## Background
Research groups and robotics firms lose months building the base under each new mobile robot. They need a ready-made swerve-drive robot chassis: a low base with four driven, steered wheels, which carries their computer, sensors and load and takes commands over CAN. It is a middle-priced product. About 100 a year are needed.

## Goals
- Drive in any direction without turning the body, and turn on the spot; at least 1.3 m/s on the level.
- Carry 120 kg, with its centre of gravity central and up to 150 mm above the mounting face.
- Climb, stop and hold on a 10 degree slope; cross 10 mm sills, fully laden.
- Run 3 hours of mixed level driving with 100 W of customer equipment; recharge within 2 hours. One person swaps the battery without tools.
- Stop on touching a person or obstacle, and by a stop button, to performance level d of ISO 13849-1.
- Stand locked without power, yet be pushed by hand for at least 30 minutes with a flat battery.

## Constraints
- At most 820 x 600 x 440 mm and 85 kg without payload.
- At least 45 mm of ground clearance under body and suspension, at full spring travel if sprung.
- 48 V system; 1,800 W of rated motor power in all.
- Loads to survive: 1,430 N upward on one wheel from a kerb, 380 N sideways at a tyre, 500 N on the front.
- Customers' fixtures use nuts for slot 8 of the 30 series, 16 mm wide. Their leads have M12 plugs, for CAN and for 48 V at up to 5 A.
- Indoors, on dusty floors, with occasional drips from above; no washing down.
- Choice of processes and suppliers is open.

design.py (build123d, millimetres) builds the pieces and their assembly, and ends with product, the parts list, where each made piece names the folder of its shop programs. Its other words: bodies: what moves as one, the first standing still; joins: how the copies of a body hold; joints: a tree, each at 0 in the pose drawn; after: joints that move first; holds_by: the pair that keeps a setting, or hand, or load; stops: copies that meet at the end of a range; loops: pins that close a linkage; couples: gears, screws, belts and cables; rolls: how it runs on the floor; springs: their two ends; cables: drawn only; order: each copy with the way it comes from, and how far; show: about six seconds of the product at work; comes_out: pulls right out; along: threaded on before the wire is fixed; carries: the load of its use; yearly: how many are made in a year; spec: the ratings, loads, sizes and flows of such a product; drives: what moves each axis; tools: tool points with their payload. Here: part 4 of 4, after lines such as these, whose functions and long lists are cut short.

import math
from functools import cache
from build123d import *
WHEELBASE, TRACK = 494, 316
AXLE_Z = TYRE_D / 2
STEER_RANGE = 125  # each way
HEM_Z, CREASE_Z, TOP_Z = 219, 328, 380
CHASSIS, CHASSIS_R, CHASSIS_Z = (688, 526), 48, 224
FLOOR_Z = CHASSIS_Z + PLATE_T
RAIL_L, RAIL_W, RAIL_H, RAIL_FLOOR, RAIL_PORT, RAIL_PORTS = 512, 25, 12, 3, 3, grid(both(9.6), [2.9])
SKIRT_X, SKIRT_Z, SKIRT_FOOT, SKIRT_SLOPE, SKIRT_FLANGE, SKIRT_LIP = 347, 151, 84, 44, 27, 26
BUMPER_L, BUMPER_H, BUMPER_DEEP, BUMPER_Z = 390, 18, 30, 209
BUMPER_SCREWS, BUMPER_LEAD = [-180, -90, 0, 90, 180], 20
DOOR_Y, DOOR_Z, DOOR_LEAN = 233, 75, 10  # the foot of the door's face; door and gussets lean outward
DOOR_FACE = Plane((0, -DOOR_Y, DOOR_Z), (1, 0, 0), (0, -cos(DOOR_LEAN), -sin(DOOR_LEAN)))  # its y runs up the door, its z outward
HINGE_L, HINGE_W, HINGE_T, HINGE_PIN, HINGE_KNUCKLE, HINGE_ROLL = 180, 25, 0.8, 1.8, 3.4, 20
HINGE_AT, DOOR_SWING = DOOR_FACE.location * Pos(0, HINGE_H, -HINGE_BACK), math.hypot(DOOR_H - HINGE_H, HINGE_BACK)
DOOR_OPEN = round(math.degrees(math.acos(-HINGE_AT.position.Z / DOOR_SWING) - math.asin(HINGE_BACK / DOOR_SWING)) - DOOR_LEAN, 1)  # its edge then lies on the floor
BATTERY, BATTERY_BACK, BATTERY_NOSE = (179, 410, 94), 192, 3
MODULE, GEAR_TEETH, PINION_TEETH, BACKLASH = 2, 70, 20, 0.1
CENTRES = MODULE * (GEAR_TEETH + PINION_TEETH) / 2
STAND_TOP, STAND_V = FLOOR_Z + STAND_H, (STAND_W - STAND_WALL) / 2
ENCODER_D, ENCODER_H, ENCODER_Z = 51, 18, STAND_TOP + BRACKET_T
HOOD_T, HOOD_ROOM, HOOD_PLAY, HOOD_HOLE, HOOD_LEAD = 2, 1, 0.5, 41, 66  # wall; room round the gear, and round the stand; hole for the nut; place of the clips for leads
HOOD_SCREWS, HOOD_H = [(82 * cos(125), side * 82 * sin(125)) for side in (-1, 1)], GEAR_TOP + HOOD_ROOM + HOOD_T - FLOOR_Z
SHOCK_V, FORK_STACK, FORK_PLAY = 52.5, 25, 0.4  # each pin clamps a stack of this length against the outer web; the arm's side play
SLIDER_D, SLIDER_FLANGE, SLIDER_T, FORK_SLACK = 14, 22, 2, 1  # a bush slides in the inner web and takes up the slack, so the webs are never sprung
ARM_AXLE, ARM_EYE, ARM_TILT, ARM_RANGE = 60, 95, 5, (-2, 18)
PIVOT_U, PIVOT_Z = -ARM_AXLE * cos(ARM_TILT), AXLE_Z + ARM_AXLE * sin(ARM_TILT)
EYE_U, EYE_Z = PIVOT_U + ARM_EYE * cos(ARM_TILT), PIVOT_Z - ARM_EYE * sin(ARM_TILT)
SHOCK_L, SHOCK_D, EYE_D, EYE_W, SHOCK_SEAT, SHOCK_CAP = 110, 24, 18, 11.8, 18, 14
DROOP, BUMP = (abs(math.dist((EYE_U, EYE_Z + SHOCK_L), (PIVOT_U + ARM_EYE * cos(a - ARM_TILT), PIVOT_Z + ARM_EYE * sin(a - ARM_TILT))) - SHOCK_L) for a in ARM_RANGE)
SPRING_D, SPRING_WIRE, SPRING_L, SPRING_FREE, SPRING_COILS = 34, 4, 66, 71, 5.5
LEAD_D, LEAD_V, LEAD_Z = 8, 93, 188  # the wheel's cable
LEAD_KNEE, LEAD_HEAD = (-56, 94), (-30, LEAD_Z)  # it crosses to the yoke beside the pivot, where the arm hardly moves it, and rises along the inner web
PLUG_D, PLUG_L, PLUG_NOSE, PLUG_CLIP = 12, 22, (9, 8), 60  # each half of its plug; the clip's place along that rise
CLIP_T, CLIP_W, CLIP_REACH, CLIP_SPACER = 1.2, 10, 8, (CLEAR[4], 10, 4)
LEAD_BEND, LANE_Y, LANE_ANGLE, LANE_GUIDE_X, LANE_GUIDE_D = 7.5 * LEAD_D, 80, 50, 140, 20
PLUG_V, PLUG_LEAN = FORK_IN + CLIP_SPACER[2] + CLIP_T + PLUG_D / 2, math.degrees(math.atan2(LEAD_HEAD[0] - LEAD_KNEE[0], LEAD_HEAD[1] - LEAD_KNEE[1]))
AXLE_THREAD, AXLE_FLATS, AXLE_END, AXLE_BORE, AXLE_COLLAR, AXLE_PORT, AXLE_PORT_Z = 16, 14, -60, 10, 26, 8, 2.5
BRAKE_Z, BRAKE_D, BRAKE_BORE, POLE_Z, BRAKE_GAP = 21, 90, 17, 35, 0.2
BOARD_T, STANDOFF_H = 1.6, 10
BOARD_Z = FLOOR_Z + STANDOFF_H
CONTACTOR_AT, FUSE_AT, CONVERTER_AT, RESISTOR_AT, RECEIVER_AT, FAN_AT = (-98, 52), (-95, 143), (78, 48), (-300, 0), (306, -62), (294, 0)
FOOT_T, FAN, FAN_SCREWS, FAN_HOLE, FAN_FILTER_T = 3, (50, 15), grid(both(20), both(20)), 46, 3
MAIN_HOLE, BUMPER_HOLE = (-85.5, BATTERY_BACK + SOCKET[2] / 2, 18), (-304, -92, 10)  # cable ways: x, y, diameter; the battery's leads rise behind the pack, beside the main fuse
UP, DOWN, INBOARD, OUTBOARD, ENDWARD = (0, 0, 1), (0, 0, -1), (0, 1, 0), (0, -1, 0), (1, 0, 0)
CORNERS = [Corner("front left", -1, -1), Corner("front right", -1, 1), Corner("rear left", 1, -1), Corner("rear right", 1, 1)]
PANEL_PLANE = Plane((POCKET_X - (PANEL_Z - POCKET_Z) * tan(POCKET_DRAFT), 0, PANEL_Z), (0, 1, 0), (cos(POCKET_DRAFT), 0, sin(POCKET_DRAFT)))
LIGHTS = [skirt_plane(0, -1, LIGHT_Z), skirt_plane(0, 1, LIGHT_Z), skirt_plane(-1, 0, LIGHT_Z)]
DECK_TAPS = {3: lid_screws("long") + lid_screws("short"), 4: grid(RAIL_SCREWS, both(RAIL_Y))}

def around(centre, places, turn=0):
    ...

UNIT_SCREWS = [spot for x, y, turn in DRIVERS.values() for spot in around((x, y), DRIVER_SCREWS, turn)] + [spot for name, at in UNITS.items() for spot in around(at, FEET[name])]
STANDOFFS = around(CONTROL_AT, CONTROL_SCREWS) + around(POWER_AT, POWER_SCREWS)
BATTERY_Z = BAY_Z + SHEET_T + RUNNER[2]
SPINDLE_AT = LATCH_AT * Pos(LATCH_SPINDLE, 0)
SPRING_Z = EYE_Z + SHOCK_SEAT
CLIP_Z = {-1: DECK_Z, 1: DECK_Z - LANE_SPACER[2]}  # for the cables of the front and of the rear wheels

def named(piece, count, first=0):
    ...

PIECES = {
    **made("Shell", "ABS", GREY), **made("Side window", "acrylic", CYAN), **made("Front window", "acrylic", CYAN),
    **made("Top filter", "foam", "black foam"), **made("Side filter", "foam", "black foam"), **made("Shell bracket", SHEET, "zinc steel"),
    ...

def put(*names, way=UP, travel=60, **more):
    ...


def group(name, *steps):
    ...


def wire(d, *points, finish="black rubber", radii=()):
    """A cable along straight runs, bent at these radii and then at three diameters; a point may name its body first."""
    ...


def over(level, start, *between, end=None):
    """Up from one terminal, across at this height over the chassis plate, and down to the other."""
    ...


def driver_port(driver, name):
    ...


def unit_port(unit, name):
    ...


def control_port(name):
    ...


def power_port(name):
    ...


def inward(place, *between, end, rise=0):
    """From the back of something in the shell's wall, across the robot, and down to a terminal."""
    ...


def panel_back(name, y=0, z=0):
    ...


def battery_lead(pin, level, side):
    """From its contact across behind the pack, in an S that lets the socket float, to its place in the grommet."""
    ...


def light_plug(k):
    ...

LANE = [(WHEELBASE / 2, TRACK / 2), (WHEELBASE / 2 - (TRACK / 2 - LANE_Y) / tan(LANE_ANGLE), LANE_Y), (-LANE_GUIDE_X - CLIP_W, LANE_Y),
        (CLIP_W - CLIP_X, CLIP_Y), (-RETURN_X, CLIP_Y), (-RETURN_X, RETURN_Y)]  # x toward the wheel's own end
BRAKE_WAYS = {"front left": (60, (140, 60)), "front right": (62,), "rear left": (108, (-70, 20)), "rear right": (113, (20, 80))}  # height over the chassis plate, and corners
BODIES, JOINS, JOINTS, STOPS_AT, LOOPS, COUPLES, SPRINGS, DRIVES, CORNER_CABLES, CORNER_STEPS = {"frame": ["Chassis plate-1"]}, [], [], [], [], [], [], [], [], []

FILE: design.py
for k, c in enumerate(CORNERS):
    def own(piece, each=1):
        return named(piece, each, k * each) if each > 1 else f"{piece}-{k + 1}"

    yoke = f"{'Left' if c.end == c.side else 'Right'} yoke-{k // 2 + 1}"
    steer, arm, wheel, pinion, damper, rod, brake = (f"{c.name} {part}" for part in ("steering", "arm", "wheel", "pinion", "damper", "rod", "brake"))
    pins, eye_bushes, sliders, washers, nuts, bushes, port_bushes = (own(piece, 2) for piece in ("Pivot pin", "Eye bush", "Fork bush", "Pivot washer", "Pivot nut", "Pivot bush", "Port bush"))
    grommets = [own("Outer grommet"), own("Web grommet")]
    webs, plug_clip = [own("Yoke web"), own("Inner web")], [*map(own, ("Plug clip spacer", "Plug clip", "Plug clip washer", "Plug clip screw"))]
    outer, inner, cover_screws = own("Steering bearing outer ring", 2), own("Steering bearing inner ring", 2), own("Cover screw", 12)
    shaft_bushes, sleeves = own("Shaft bush", 2), own("Stop sleeve", 2)
    inboard, outboard, endward, across = c.way(*INBOARD), c.way(*OUTBOARD), c.way(*ENDWARD), [0, -c.end, 0]

    BODIES[steer] = [*map(own, ("Steering shaft", "Bearing spacer", "Gear key", "Steering gear", "Stop pin", "Shaft nut", "Encoder ring", "Encoder set screw", "Yoke dowel", "Wheel plug", "Wheel socket")),
                     yoke, *inner, *shaft_bushes, *webs, *pins, own("Pivot sleeve"), *eye_bushes, *sliders, *washers, *nuts, *grommets, *plug_clip, *own("Yoke screw", 6)]
    BODIES[arm] = [*map(own, ("Swing arm", "Eye screw", "Axle", "Axle nut", "Cable seal", "Seal sleeve", "Stator", "Wheel encoder reader", "Brake key", "Brake body", "Wave washer",
                              "Inboard bearing inner ring", "Outboard bearing inner ring")), *bushes, *port_bushes]
    BODIES[wheel] = [*map(own, ("Rim", "Tyre", "Magnet ring", "Inner cover", "Outer cover", "Inboard bearing outer ring", "Outboard bearing outer ring", "Shaft seal", "Hub circlip",
                                "Inner O-ring", "Outer O-ring", "Brake disc", "Wheel encoder ring")), *cover_screws]
    BODIES[brake] = [own("Brake armature")]
    BODIES[pinion] = [*map(own, ("Motor shaft", "Motor key", "Pinion", "Pinion set screw"))]
    BODIES[damper], BODIES[rod] = [own("Damper body"), own("Preload nut")], [own("Damper rod")]

    JOINS += [*[[web, yoke, "weld"] for web in webs], *[[bush, own("Swing arm"), "press"] for bush in bushes],
              *[[race, own("Bearing housing"), "press"] for race in outer], *[[race, own("Steering shaft"), "press"] for race in inner],
              *[[dowel, own("Motor stand"), "press"] for dowel in own("Stand dowel", 2) + own("Bracket dowel", 2)],
              *[[bush, own("Steering shaft"), "glue"] for bush in shaft_bushes], *[[bush, own("Axle"), "glue"] for bush in port_bushes],
              *[[own(a), own(b), how] for a, b, how in (
                  ("Stop pin", "Steering gear", "press"), ("Yoke dowel", "Steering shaft", "press"), ("Plug clip", "Wheel socket", "clamp"),
                  ("Stator", "Axle", "press"), ("Brake body", "Axle", "press"), ("Cable seal", "Axle", "press"), ("Seal sleeve", "Axle", "glue"), ("Wheel encoder reader", "Stator", "glue"),
                  ("Outboard bearing outer ring", "Outer cover", "press"), ("Inboard bearing outer ring", "Inner cover", "press"), ("Shaft seal", "Inner cover", "press"),
                  ("Wheel encoder ring", "Inner cover", "glue"), ("Magnet ring", "Rim", "glue"), ("Tyre", "Rim", "overmould"))]]

    JOINTS += [{"name": steer, "type": "hinge", "on": "frame", "moves": steer, "at": c.point(0, 0, CHASSIS_Z), "axis": UP, "range": [-STEER_RANGE, STEER_RANGE]},
               {"name": pinion, "type": "hinge", "on": "frame", "moves": pinion, "at": c.point(-CENTRES, 0, STAND_TOP), "axis": UP},
               {"name": arm, "type": "hinge", "on": steer, "moves": arm, "at": c.point(PIVOT_U, SHOCK_V, PIVOT_Z), "axis": across, "range": ARM_RANGE},
               {"name": damper, "type": "hinge", "on": steer, "moves": damper, "at": c.point(EYE_U, SHOCK_V, EYE_Z + SHOCK_L), "axis": across},
               {"name": rod, "type": "slide", "on": damper, "moves": rod, "at": c.point(EYE_U, SHOCK_V, SPRING_Z + SPRING_L / 2), "axis": UP, "range": [-DROOP, BUMP]},
               {"name": wheel, "type": "hinge", "on": arm, "moves": wheel, "at": c.point(0, 0, AXLE_Z), "axis": [0, -1, 0]},
               {"name": brake, "type": "slide", "on": arm, "moves": brake, "at": c.point(0, -POLE_Z, AXLE_Z), "axis": outboard, "range": [0, BRAKE_GAP]}]
    STOPS_AT += [{"joint": brake, "at": at, "between": [own("Brake armature"), own(piece)]} for at, piece in ((0, "Brake body"), (BRAKE_GAP, "Brake disc"))]
    STOPS_AT += [{"joint": steer, "at": way * c.end * -c.side * STEER_RANGE, "between": [own("Stop pin"), post]} for way, post in zip((-1, 1), sleeves)]
    STOPS_AT += [{"joint": arm, "at": angle, "between": [own("Damper rod"), own("Damper body")]} for angle in ARM_RANGE]
    LOOPS.append({"between": [rod, arm], "at": c.point(EYE_U, SHOCK_V, EYE_Z), "axis": across})
    COUPLES.append({"follows": pinion, "drive": steer, "ratio": -GEAR_TEETH / PINION_TEETH, "between": [own("Pinion"), own("Steering gear")]})
    SPRINGS.append({"copy": own("Spring"), "from": [rod, c.point(EYE_U, SHOCK_V, SPRING_Z)], "to": [damper, c.point(EYE_U, SHOCK_V, SPRING_Z + SPRING_L)]})
    DRIVES += [{"joint": steer, "by": [own("Steering motor"), own("Motor shaft")], "rated": 15, "peak": 45, "speed": 180},
               {"joint": wheel, "by": [own("Stator"), own("Magnet ring")], "rated": 8, "peak": 22, "speed": 1100, "brake": True}]

    def in_hub(d, x, y, z, *points):
        """From the cable's stripped end at x, y in the axle's bore, to a port at z, and on."""
        return wire(d, *[(arm, tuple((c.axle() * Pos(point)).position)) for point in ((x, y, -14), (x, y, z), *points)], finish="red rubber")

    far_driver, side_driver, pole = "rear" if c.end < 0 else "front", "left" if c.side < 0 else "right", "-+"[c.end == c.side]
    motor, sensor = driver_port(far_driver, "motor" + pole), driver_port(far_driver, "encoder" + pole)
    lane = [(c.end * x, c.side * y, CLIP_Z[c.end] - CLIP_T - LEAD_D / 2) for x, y in (*LANE, (-abs(motor[0]), abs(motor[1])))]
    CORNER_CABLES += [
        wire(LEAD_D, (arm, c.point(0, 14, AXLE_Z)), (arm, c.point(0, LEAD_V, AXLE_Z)), *[(steer, tuple(c.rise(along).position)) for along in (0, PLUG_CLIP - 1.5 * PLUG_L)]),
        wire(LEAD_D, (steer, tuple(c.rise(PLUG_CLIP + PLUG_L / 2).position)), *[(steer, c.point(*spot)) for spot in ((LEAD_HEAD[0], PLUG_V, LEAD_Z), (1, -3, LEAD_Z), (0, 0, ENCODER_Z))],
             *lane, motor, radii=[3.05 * LEAD_D] * 2 + [LEAD_BEND] * 5),
        wire(3, *over(56, (motor[0], motor[1] + 7 * c.side, motor[2]), end=sensor)),
        wire(3, *over(BRAKE_WAYS[c.name][0], (motor[0], motor[1] - 7 * c.side, motor[2]), *BRAKE_WAYS[c.name][1:], end=unit_port("terminal", c.name))),
        *[in_hub(2.4, x, y, AXLE_PORT_Z + z, (33, y, AXLE_PORT_Z + z)) for x, y, z in ((2.4, -1.25, -0.7), (2.4, 1.25, -0.7), (0.3, 0, 1.4))],
        in_hub(2, -2, 1.2, AXLE_PORT_Z, (-20, 1.2, AXLE_PORT_Z), (-17, 17, AXLE_PORT_Z), (-17, 17, BRAKE_Z)), in_hub(2.5, -2, -1.2, AXLE_PORT_Z, (-21.5, -1.2, AXLE_PORT_Z)),
        wire(6, *inward(c.at(-CENTRES - 40, 0, STAND_TOP + 60, ENDWARD, UP), end=driver_port(side_driver, "motor" + pole), rise=-20)),
        wire(4, *inward(c.at(-37, 18, ENCODER_Z + 7, OUTBOARD), c.point(-60, 53, 0), c.point(-150, 53, 0), end=driver_port(side_driver, "encoder" + pole)))]

    CORNER_STEPS += [
        group(f"{c.name} shaft", put(own("Steering shaft")), put(shaft_bushes[0]), put(shaft_bushes[1], own("Yoke dowel"), way=DOWN)),
        group(f"{c.name} housing", put(own("Bearing housing")), put(outer[1], inner[1], way=DOWN), put(own("Bearing spacer"), own("Outer spacer"), way=DOWN), put(outer[0], inner[0], way=DOWN),
              put(own("Steering circlip"), way=DOWN), put(f"@{c.name} shaft", way=DOWN, travel=120)),
        put(f"@{c.name} housing", way=DOWN, travel=120), put(own("Housing screw", 4), sleeves), put(own("Stop screw", 2)), put(own("Gear key"), path=[c.way(5, 0, 0), [0, 0, 60]]),
        group(f"{c.name} gear", put(own("Steering gear")), put(own("Stop pin"))), put(f"@{c.name} gear"), put(own("Shaft nut")), put(own("Gear hood"), travel=80), put(own("Hood screw", 2)),
        group(f"{c.name} motor", put(own("Steering motor"), own("Motor shaft")), put(own("Motor key"), way=tuple(c.pinion(0).x_axis.direction), travel=20),
              put(own("Pinion"), way=DOWN), put(own("Pinion set screw"), way=tuple(c.pinion(0).y_axis.direction), travel=20)),
        group(f"{c.name} stand", put(own("Motor stand")), put(own("Stand dowel", 2), way=DOWN), put(own("Bracket dowel", 2))), put(f"@{c.name} stand"), put(own("Stand screw", 4), way=DOWN),
        put(f"@{c.name} motor"), put(own("Motor screw", 4)), put(own("Encoder bracket"), travel=120), put(own("Bracket screw", 2)),
        put(own("Encoder ring"), own("Encoder reader")), put(own("Encoder set screw"), way=endward, travel=30), put(own("Reader screw", 2)),

        group(f"{c.name} yoke", put(yoke), put(webs, way=DOWN, travel=130), put(grommets[0], way=outboard, travel=12), put(grommets[1], way=inboard, travel=12), put(sliders, way=outboard, travel=12)),
        put(f"@{c.name} yoke", way=DOWN), put(own("Yoke screw", 6), way=DOWN),
        group(f"{c.name} arm", put(own("Swing arm")), put(bushes[0], way=outboard), put(bushes[1], way=inboard), put(own("Pivot sleeve"), way=inboard)),
        put(f"@{c.name} arm", way=DOWN, aside={sliders[0]: c.way(0, FORK_SLACK, 0)}),
        group(f"{c.name} shock", put(own("Damper body"), own("Damper rod")), put(own("Spring"), travel=120), put(own("Preload nut")), put(eye_bushes[0], way=outboard), put(eye_bushes[1], way=inboard)),
        put(f"@{c.name} shock", way=endward, aside={sliders[1]: c.way(0, FORK_SLACK, 0)}), put(pins, way=outboard), put(washers, way=inboard), put(nuts, own("Eye screw"), way=inboard),

        group(f"{c.name} inner cover", put(own("Inner cover")), put(own("Shaft seal"), way=inboard), put(own("Inboard bearing outer ring"), own("Inboard bearing inner ring"), way=outboard),
              put(own("Hub circlip"), own("Wheel encoder ring"), own("Inner O-ring"), way=outboard)),
        group(f"{c.name} outer cover", put(own("Outer cover")), put(own("Outboard bearing outer ring"), own("Outboard bearing inner ring"), way=inboard), put(own("Outer O-ring"), way=inboard)),
        group(f"{c.name} rim", put(own("Rim")), put(own("Tyre"), own("Magnet ring"), way=outboard)),
        group(f"{c.name} hub", put(own("Axle")), put(own("Cable seal"), way=inboard), *[put(bush, way=tuple(c.axle().x_axis.direction * side), travel=15) for bush, side in zip(port_bushes, (1, -1))],
              put(own("Stator"), way=outboard, travel=80), put(own("Wheel encoder reader"), way=inboard),
              put(own("Brake key"), way=tuple(c.axle().x_axis.direction), travel=15), put(own("Brake body"), own("Brake armature"), own("Brake disc"), way=outboard), put(own("Wave washer"), way=outboard),
              put(f"@{c.name} inner cover", way=inboard, travel=90), put(own("Seal sleeve"), way=inboard), put(f"@{c.name} rim", way=outboard, travel=90), put(cover_screws[:6], way=inboard),
              put(f"@{c.name} outer cover", way=outboard), put(cover_screws[6:], way=outboard)),
        put(f"@{c.name} hub", way=outboard), put(own("Axle nut"), way=inboard),
        group(f"{c.name} plug", put(own("Wheel socket"), own("Wheel plug")), put(plug_clip[1], way=tuple(c.rise(0).z_axis.direction), travel=25)),
        *[put(piece, way=inboard, travel=30) for piece in (plug_clip[0], f"@{c.name} plug", *plug_clip[2:])]]

BODIES["door"] = ["Door-1", "Moving leaf-1", "Battery stop-1", "Door pad-1", "Latch housing-1", *named("Latch screw", 2)]
BODIES["latch"], BODIES["battery"] = ["Latch lever-1", "Latch cam-1", "Cam screw-1"], ["Battery-1"]
WINDOWS, SIDE, REAR = [*named("Side window", 2), "Front window-1"], (0, -1, 0), tuple(PANEL_PLANE.z_dir)
OFF_DOOR, BEHIND_DOOR = tuple(DOOR_FACE.z_dir), tuple(-DOOR_FACE.z_dir)
INSIDE_REAR, BEHIND = tuple(-PANEL_PLANE.z_dir), [tuple(-plane.z_dir) for plane in LIGHTS]
SPIN = math.degrees(math.atan(WHEELBASE / TRACK))


def all_corners(part, value):
    return {f"{c.name} {part}": value(c) for c in CORNERS}


product = {
    "name": "Swerve-drive robot chassis",
    "yearly": 100,
    "pieces": PIECES,
    "bodies": BODIES,
    "joins": [*JOINS, *[[plate, "Bay tub-1", "weld"] for plate in ("Bay frame-1", "Bay side-1", "Bay back-1")],
              ["Fixed leaf-1", "Bay frame-1", "weld"], ["Moving leaf-1", "Door-1", "weld"], ["Hinge pin-1", "Fixed leaf-1", "crimp"],
              ["Battery stop-1", "Door-1", "weld"], ["Door pad-1", "Battery stop-1", "glue"], ["Hem seal-1", "Chassis plate-1", "glue"],
              *[[copy, "Shell-1", "glue"] for copy in (*WINDOWS, *named("Top filter", 2), *named("Side filter", 2), *named("Shell bracket", 4), "Long gasket-1", "Short gasket-1")],
              *[[nut, bracket, "press"] for nut, bracket in zip(named("Bracket nut", 4), named("Shell bracket", 4))], *[[nut, "Bay tub-1", "press"] for nut in named("Runner nut", 6)]],
    # The door's range ends where its edge lies on the floor, so it has no stop of its own
    "joints": [*JOINTS,
               {"name": "door", "type": "hinge", "on": "frame", "moves": "door", "at": tuple(HINGE_AT.position), "axis": [1, 0, 0], "range": [0, DOOR_OPEN], "after": {"latch": 90},
                "holds_by": ["Latch cam-1", "Bay frame-1"]},
               {"name": "latch", "type": "hinge", "on": "door", "moves": "latch", "at": tuple(SPINDLE_AT.position), "axis": OFF_DOOR, "range": [0, 90], "holds_by": ["Latch lever-1", "Latch housing-1"]},
               {"name": "battery", "type": "slide", "on": "frame", "moves": "battery", "at": [0, 0, BATTERY_Z], "axis": SIDE, "range": [0, DOOR_Y + BATTERY_BACK], "comes_out": True,
                "after": {"latch": 90, "door": DOOR_OPEN}}],
    "stops": [*STOPS_AT, {"joint": "battery", "at": 0, "between": ["Battery-1", "Battery socket-1"]}],
    "loops": LOOPS,
    "couples": COUPLES,
    "springs": SPRINGS,
    "drives": DRIVES,
    "tools": [{"on": "Deck frame-1", "at": [0, 0, TOP_Z + RAIL_H], "payload_kg": 120}],
    "rolls": {"along": [-1, 0, 0], "wheels": [[f"{c.name} wheel", f"Tyre-{k + 1}"] for k, c in enumerate(CORNERS)]},
    # Rails. Battery: 48 V, 60 A, 120 A for 10 s; slow 60 A fuse and 10 mm2 leads. Drive bus: 48 V behind the 100 A contactor; the power board precharges it.
    # At peak torque and full speed a hub motor takes 13 A from the bus and a steering motor 5 A: 79 A with logic and outlet, which the drivers allow for 3 s.
    # Each driver has its own fuse on the power board: front and rear 30 A on 4 mm2, left and right 15 A on 1.5 mm2. Charger: 15 A, behind a 20 A fuse, on 2.5 mm2.
    # Main switch, behind a 10 A fuse: the customer's 48 V outlet on its own 7.5 A fuse, and the 24 V converter for logic (1.1 A fuse), brakes (3 A fuse) and the standby battery's charger; 5 V and 3.3 V on the control board.
    # Hub motors (7 A, 20 A peak in a phase) and their encoders: the driver at the robot's far end, by a nine-core PUR robot cable through each steering shaft (3 x 1.5 mm2, 4 + 2 x 0.2 mm2),
    # rated for a twist of 180 degrees a metre and moving bends of 7.5 diameters. Its two brake cores go to the brake terminal.
    # Steering motors (2.5 A, 8 A peak) and their ring encoders: left and right driver, by a cable each. Braking resistor: the front driver's chopper.
    # Two stop chains, each through one contact of the stop button and one channel of the safety relay: the first feeds the contactor's coil and frees the precharge,
    # the second the brakes, and the drivers' safe-torque-off inputs by two cores of the CAN cable. The controller reads both chains, the bus and the battery, and can bridge nothing.
    # Bumper: the safety relay's input. A touch or a broken lead drops both channels until the edge is free and the reset button is pressed, whose loop runs through the contactor's mirror contact.
    # Brakes (24 V, 4 x 0.46 A): both leads pass the brake release button. While it is held, they lie on the standby battery (45 minutes), whatever the state of pack, fuses, boards and stop button,
    # and its third contact drops the safety relay. The robot is then pushed by hand; that is also how it comes off what it has touched.
    # Radio receiver: control board input. Contactor coil, precharge relay, parking with the brakes, fan and three lights: control board outputs.
    # CAN: one bus from the control board through the four drivers, and one to the customer's socket.
    # Fixed leads are laced into looms and tied to the posts, and their plugs aren't drawn
    "cables": [
        *CORNER_CABLES,
        wire(6, *(lead := battery_lead(0, 184, -1)), *over(68, lead[-1], (-68, 90), (-62, 20), end=power_port("minus"))[1:]),
        wire(6, *(lead := battery_lead(1, 194, 1)), *over(46, lead[-1], end=unit_port("fuse", "in"))[1:], finish="red rubber"),
        wire(6, *over(82, power_port("contactor"), end=unit_port("contactor", "in")), finish="red rubber"),
        wire(6, *over(82, unit_port("contactor", "out"), end=power_port("bus")), finish="red rubber"),
        wire(6, *over(46, unit_port("fuse", "out"), (-128, 90), (-128, 14), end=power_port("battery")), finish="red rubber"),
        *[wire(d, *over(level, power_port(driver), *between, end=driver_port(driver, "supply")))
          for driver, d, level, between in (("front", 9, 92, []), ("left", 7, 70, []), ("right", 7, 98, [(-50, 90)]), ("rear", 9, 102, []))],
        wire(5, *over(58, power_port("converter"), (10, 10), end=unit_port("converter", "in"))),
        wire(5, *over(60, unit_port("converter", "out"), end=control_port("supply"))),
        wire(4, *over(34, control_port("precharge"), (30, -40), end=power_port("precharge"))),
        wire(4, *over(62, unit_port("converter", "standby"), end=unit_port("standby", "in"))),
        wire(6, *over(74, control_port("safety relay"), (120, -106), end=unit_port("relay", "board"))),
        wire(4, *over(92, control_port("coil"), end=unit_port("contactor", "coil"))),
        wire(5, *over(60, driver_port("front", "resistor"), end=unit_port("resistor", "in"))),
        wire(5, *over(66, control_port("motor can"), end=driver_port("left", "can in"))),
        *[wire(5, *over(level, driver_port(a, "can out"), *between, end=driver_port(b, "can in")))
          for a, b, level, between in (("left", "front", 75, [(-120, -112)]), ("front", "right", 75, [(-135, 95)]), ("right", "rear", 92, []))],
        wire(8, *inward(panel_back("charge"), (270, 100), (150, 92), (-10, 10), end=power_port("charge"), rise=-2)),
        wire(5, *inward(panel_back("stop"), (280, 35), (125, 15), end=control_port("stop"))),
        wire(3, *inward(panel_back("reset"), (240, 0), end=(*around(control_port("buttons"), [(0, 5)])[0], BOARD_Z + BOARD_T), rise=-14)),
        wire(5, *inward(panel_back("switch"), (125, 8), (0, 0), end=power_port("switch"))),
        wire(5, *inward(panel_back("release", -3, -2), (235, -30), (150, -12), end=control_port("buttons"), rise=20)),
        wire(4, *inward(panel_back("release", 3, -2), (235, -15), (110, 62), end=unit_port("standby", "out"), rise=46)),
        wire(4, *inward(panel_back("release", 0, 3.5), (235, -20), (120, 62), end=unit_port("terminal", "in"), rise=14)),
        wire(4, *inward(panel_back("can"), (275, -92), (200, -90), (150, -30), end=control_port("customer can"))),
        wire(5, *inward(panel_back("outlet"), (240, -100), (175, -70), (130, -41), (20, -30), end=power_port("outlet"), rise=-7)),
        wire(3, *over(HOOD_H + 2, unit_port("receiver", "out"), (280, HOOD_LEAD - TRACK / 2), (150, HOOD_LEAD - TRACK / 2), end=control_port("receiver"))),
        wire(3, (FAN_AT[0] - FAN[0] / 2, -12, FLOOR_Z + 8), *over(48, (252, -12, FLOOR_Z + 8), (125, -22), end=control_port("fan"))),
        wire(3, (-SKIRT_X, -BUMPER_LEAD, BUMPER_Z - 1), (20 - SKIRT_X, -BUMPER_LEAD, BUMPER_Z - 1), *over(HOOD_H + 2, (*BUMPER_HOLE[:2], BUMPER_Z + 3), end=(-140, HOOD_LEAD - TRACK / 2))[:-1],
             *over(64, (-10, -78), (30, -78), end=unit_port("relay", "edge"))[1:]),
        wire(3, *inward(light_plug(0), (105, -120), end=control_port("left light"), rise=20)),
        wire(3, *inward(light_plug(1), (-105, 125), (-40, 95), (20, 45), (30, 0), end=control_port("right light"), rise=36)),
        wire(3, *inward(light_plug(2), (-285, -40), (-130, -40), (0, -58), end=control_port("front light")))],
    "order": [
        put("Chassis plate-1"), put("Hem seal-1", "Main grommet-1", "Bumper grommet-1", named("Post", 6)), put(named("Post screw", 6), way=DOWN), *CORNER_STEPS,
        *[put(names, way=DOWN) for names in (named("Runner spacer", 6), named("Battery runner", 2, 2), named("Upper runner screw", 6))],
        group("bay", put("Bay tub-1"), put("Bay back-1", travel=140), put("Bay frame-1", way=OFF_DOOR), put("Bay side-1", way=(0, 1, 0)), put("Fixed leaf-1", way=DOWN),
              put(named("Runner nut", 6), way=DOWN), put(named("Battery runner", 2), travel=140), put(named("Runner screw", 6)),
              put(named("Socket grommet", 2), way=SIDE), put(named("Socket spacer", 2), way=SIDE), put("Battery socket-1", named("Socket contact", 2), way=SIDE),
              put(named("Socket washer", 2), way=(0, 1, 0)), put(named("Socket screw", 2), way=(0, 1, 0))),
        put("@bay", way=DOWN, travel=140), put(named("Bay screw", 8), way=DOWN),
        group("bumper", put("Front skirt-1"), put("Bumper-1", way=(-1, 0, 0)), put(named("Bumper screw", 5), way=(1, 0, 0))),
        put("@bumper", "Rear skirt-1", way=DOWN, travel=100), put(named("Skirt screw", 8), way=DOWN, travel=20),
        put(named("Servo driver", 4), "Contactor-1", "Main fuse-1", "Converter-1", "Braking resistor-1", "Radio receiver-1", "Safety relay-1", "Standby battery-1", "Brake terminal-1", "Fan-1",
            named("Standoff", len(STANDOFFS))),
        put("Control board-1", "Power board-1"), put(named("Unit screw", len(UNIT_SCREWS)), named("Fan screw", 4), named("Board screw", len(STANDOFFS))),
        put("Fan filter-1", way=DOWN), put(named("Fan nut", 4), way=DOWN),
        group("deck", put("Deck frame-1"), put(named("Drip shield", 2), way=DOWN), put(named("Shield screw", 4), way=DOWN),
              *[put(names, way=DOWN) for names in (named("Lane guide", 4), named("Clip washer", 4, 4), named("Clip screw", 4, 2))]),
        put("@deck"), put(named("Deck frame screw", 6)),
        *[put(names, path=[(0, 0, -25), (end * 120, 0, 0)]) for end, steps in (
            (-1, (named("Lane spacer", 2), named("Cable clip", 2, 2), named("Clip washer", 2), named("Long clip screw", 2))),
            (1, (named("Cable clip", 2), named("Clip washer", 2, 2), named("Clip screw", 2)))) for names in steps],
        *[group(f"light {k + 1}", put(WINDOWS[k]), put(named("Light spacer", 2, 2 * k), way=BEHIND[k]), put(f"Light board-{k + 1}", way=BEHIND[k]),
                put(named("Light screw", 2, 2 * k), way=BEHIND[k])) for k in range(3)],
        *[group(f"bracket {k + 1}", put(f"Shell bracket-{k + 1}"), put(f"Bracket nut-{k + 1}")) for k in range(4)],
        group("panel", put("Rear panel-1"), put("Stop button-1", "Stop button head-1", "Reset button-1", "Main switch-1", "Brake release button-1", "Charging socket-1", "CAN socket-1", "Power outlet-1", way=REAR),
              put(named("Socket nut", 2), named("Button nut", 2), "Stop button nut-1", "Switch nut-1", "Charging socket nut-1", way=INSIDE_REAR)),
        group("shell", put("Shell-1"), put(named("Top filter", 2), named("Side filter", 2), [f"@bracket {k + 1}" for k in range(4)], way=DOWN, travel=180),
              *[put(f"@light {k + 1}", way=BEHIND[k]) for k in range(3)], put("@panel", way=REAR), put(named("Panel screw", 4), way=REAR),
              put(named("Panel washer", 4), way=INSIDE_REAR), put(named("Panel nut", 4), way=INSIDE_REAR)),
        put("@shell", travel=200), put(named("Shell washer", 4), way=DOWN), put(named("Shell screw", 4), way=DOWN),
        put(named("Deck panel spacer", len(DECK_TAPS[3])), named("Rail spacer", 8)), put("Long gasket-1", "Short gasket-1", named("Rail gasket", 8)),
        put("Long deck panel-1", "Short deck panel-1"), put(named("Deck panel screw", len(DECK_TAPS[3])), named("Rail", 2)), put(named("Rail screw", 8)),
        put("Battery-1", way=SIDE, travel=500),
        group("door", put("Door-1"), put("Moving leaf-1", "Battery stop-1", way=BEHIND_DOOR), put("Latch housing-1", "Latch lever-1", way=OFF_DOOR),
              put(named("Latch screw", 2), "Latch cam-1", "Door pad-1", way=BEHIND_DOOR), put("Cam screw-1", way=BEHIND_DOOR)),
        put("@door", path=[tuple(DOOR_FACE.y_dir * -10), tuple(DOOR_FACE.z_dir * 80)]), put("Hinge pin-1", way=(1, 0, 0), travel=HINGE_L + 5)],
    "show": [{"light": True, "seconds": 0.2},
             {"move": {"roll": 480}, "seconds": 1.3},
             {"move": all_corners("steering", lambda c: 90), "seconds": 0.8}, {"move": all_corners("steering", lambda c: -c.end * c.side * SPIN), "seconds": 0.8},
             {"move": all_corners("steering", lambda c: 0), "seconds": 0.5}, {"move": {"roll": 0}, "seconds": 1.2},
             {"move": {"latch": 90}, "seconds": 0.3}, {"move": {"door": DOOR_OPEN}, "seconds": 0.5}, {"move": {"battery": DOOR_Y}, "seconds": 0.7}],
    "carries": [{"on": named("Rail", 2), "newtons": 1180}],
    "spec": {"size": [734, 544, 393], "grams": 78000, "volts": 48, "watts": 1800, "run_hours": 3,
             # A kerb strikes a laden wheel with three times its share; the tyre skids sideways; the bumper is knocked; the steering stalls.
             "loads": [{"on": "Tyre-1", "newtons": 1430, "way": UP, "at": CORNERS[0].point(0, 0, 0)}, {"on": "Tyre-2", "newtons": 380, "way": SIDE, "at": CORNERS[1].point(0, 0, 0)},
                       {"on": "Bumper-1", "newtons": 500, "way": [1, 0, 0]}, {"joint": "front left steering", "newton_metres": 45}]},
}
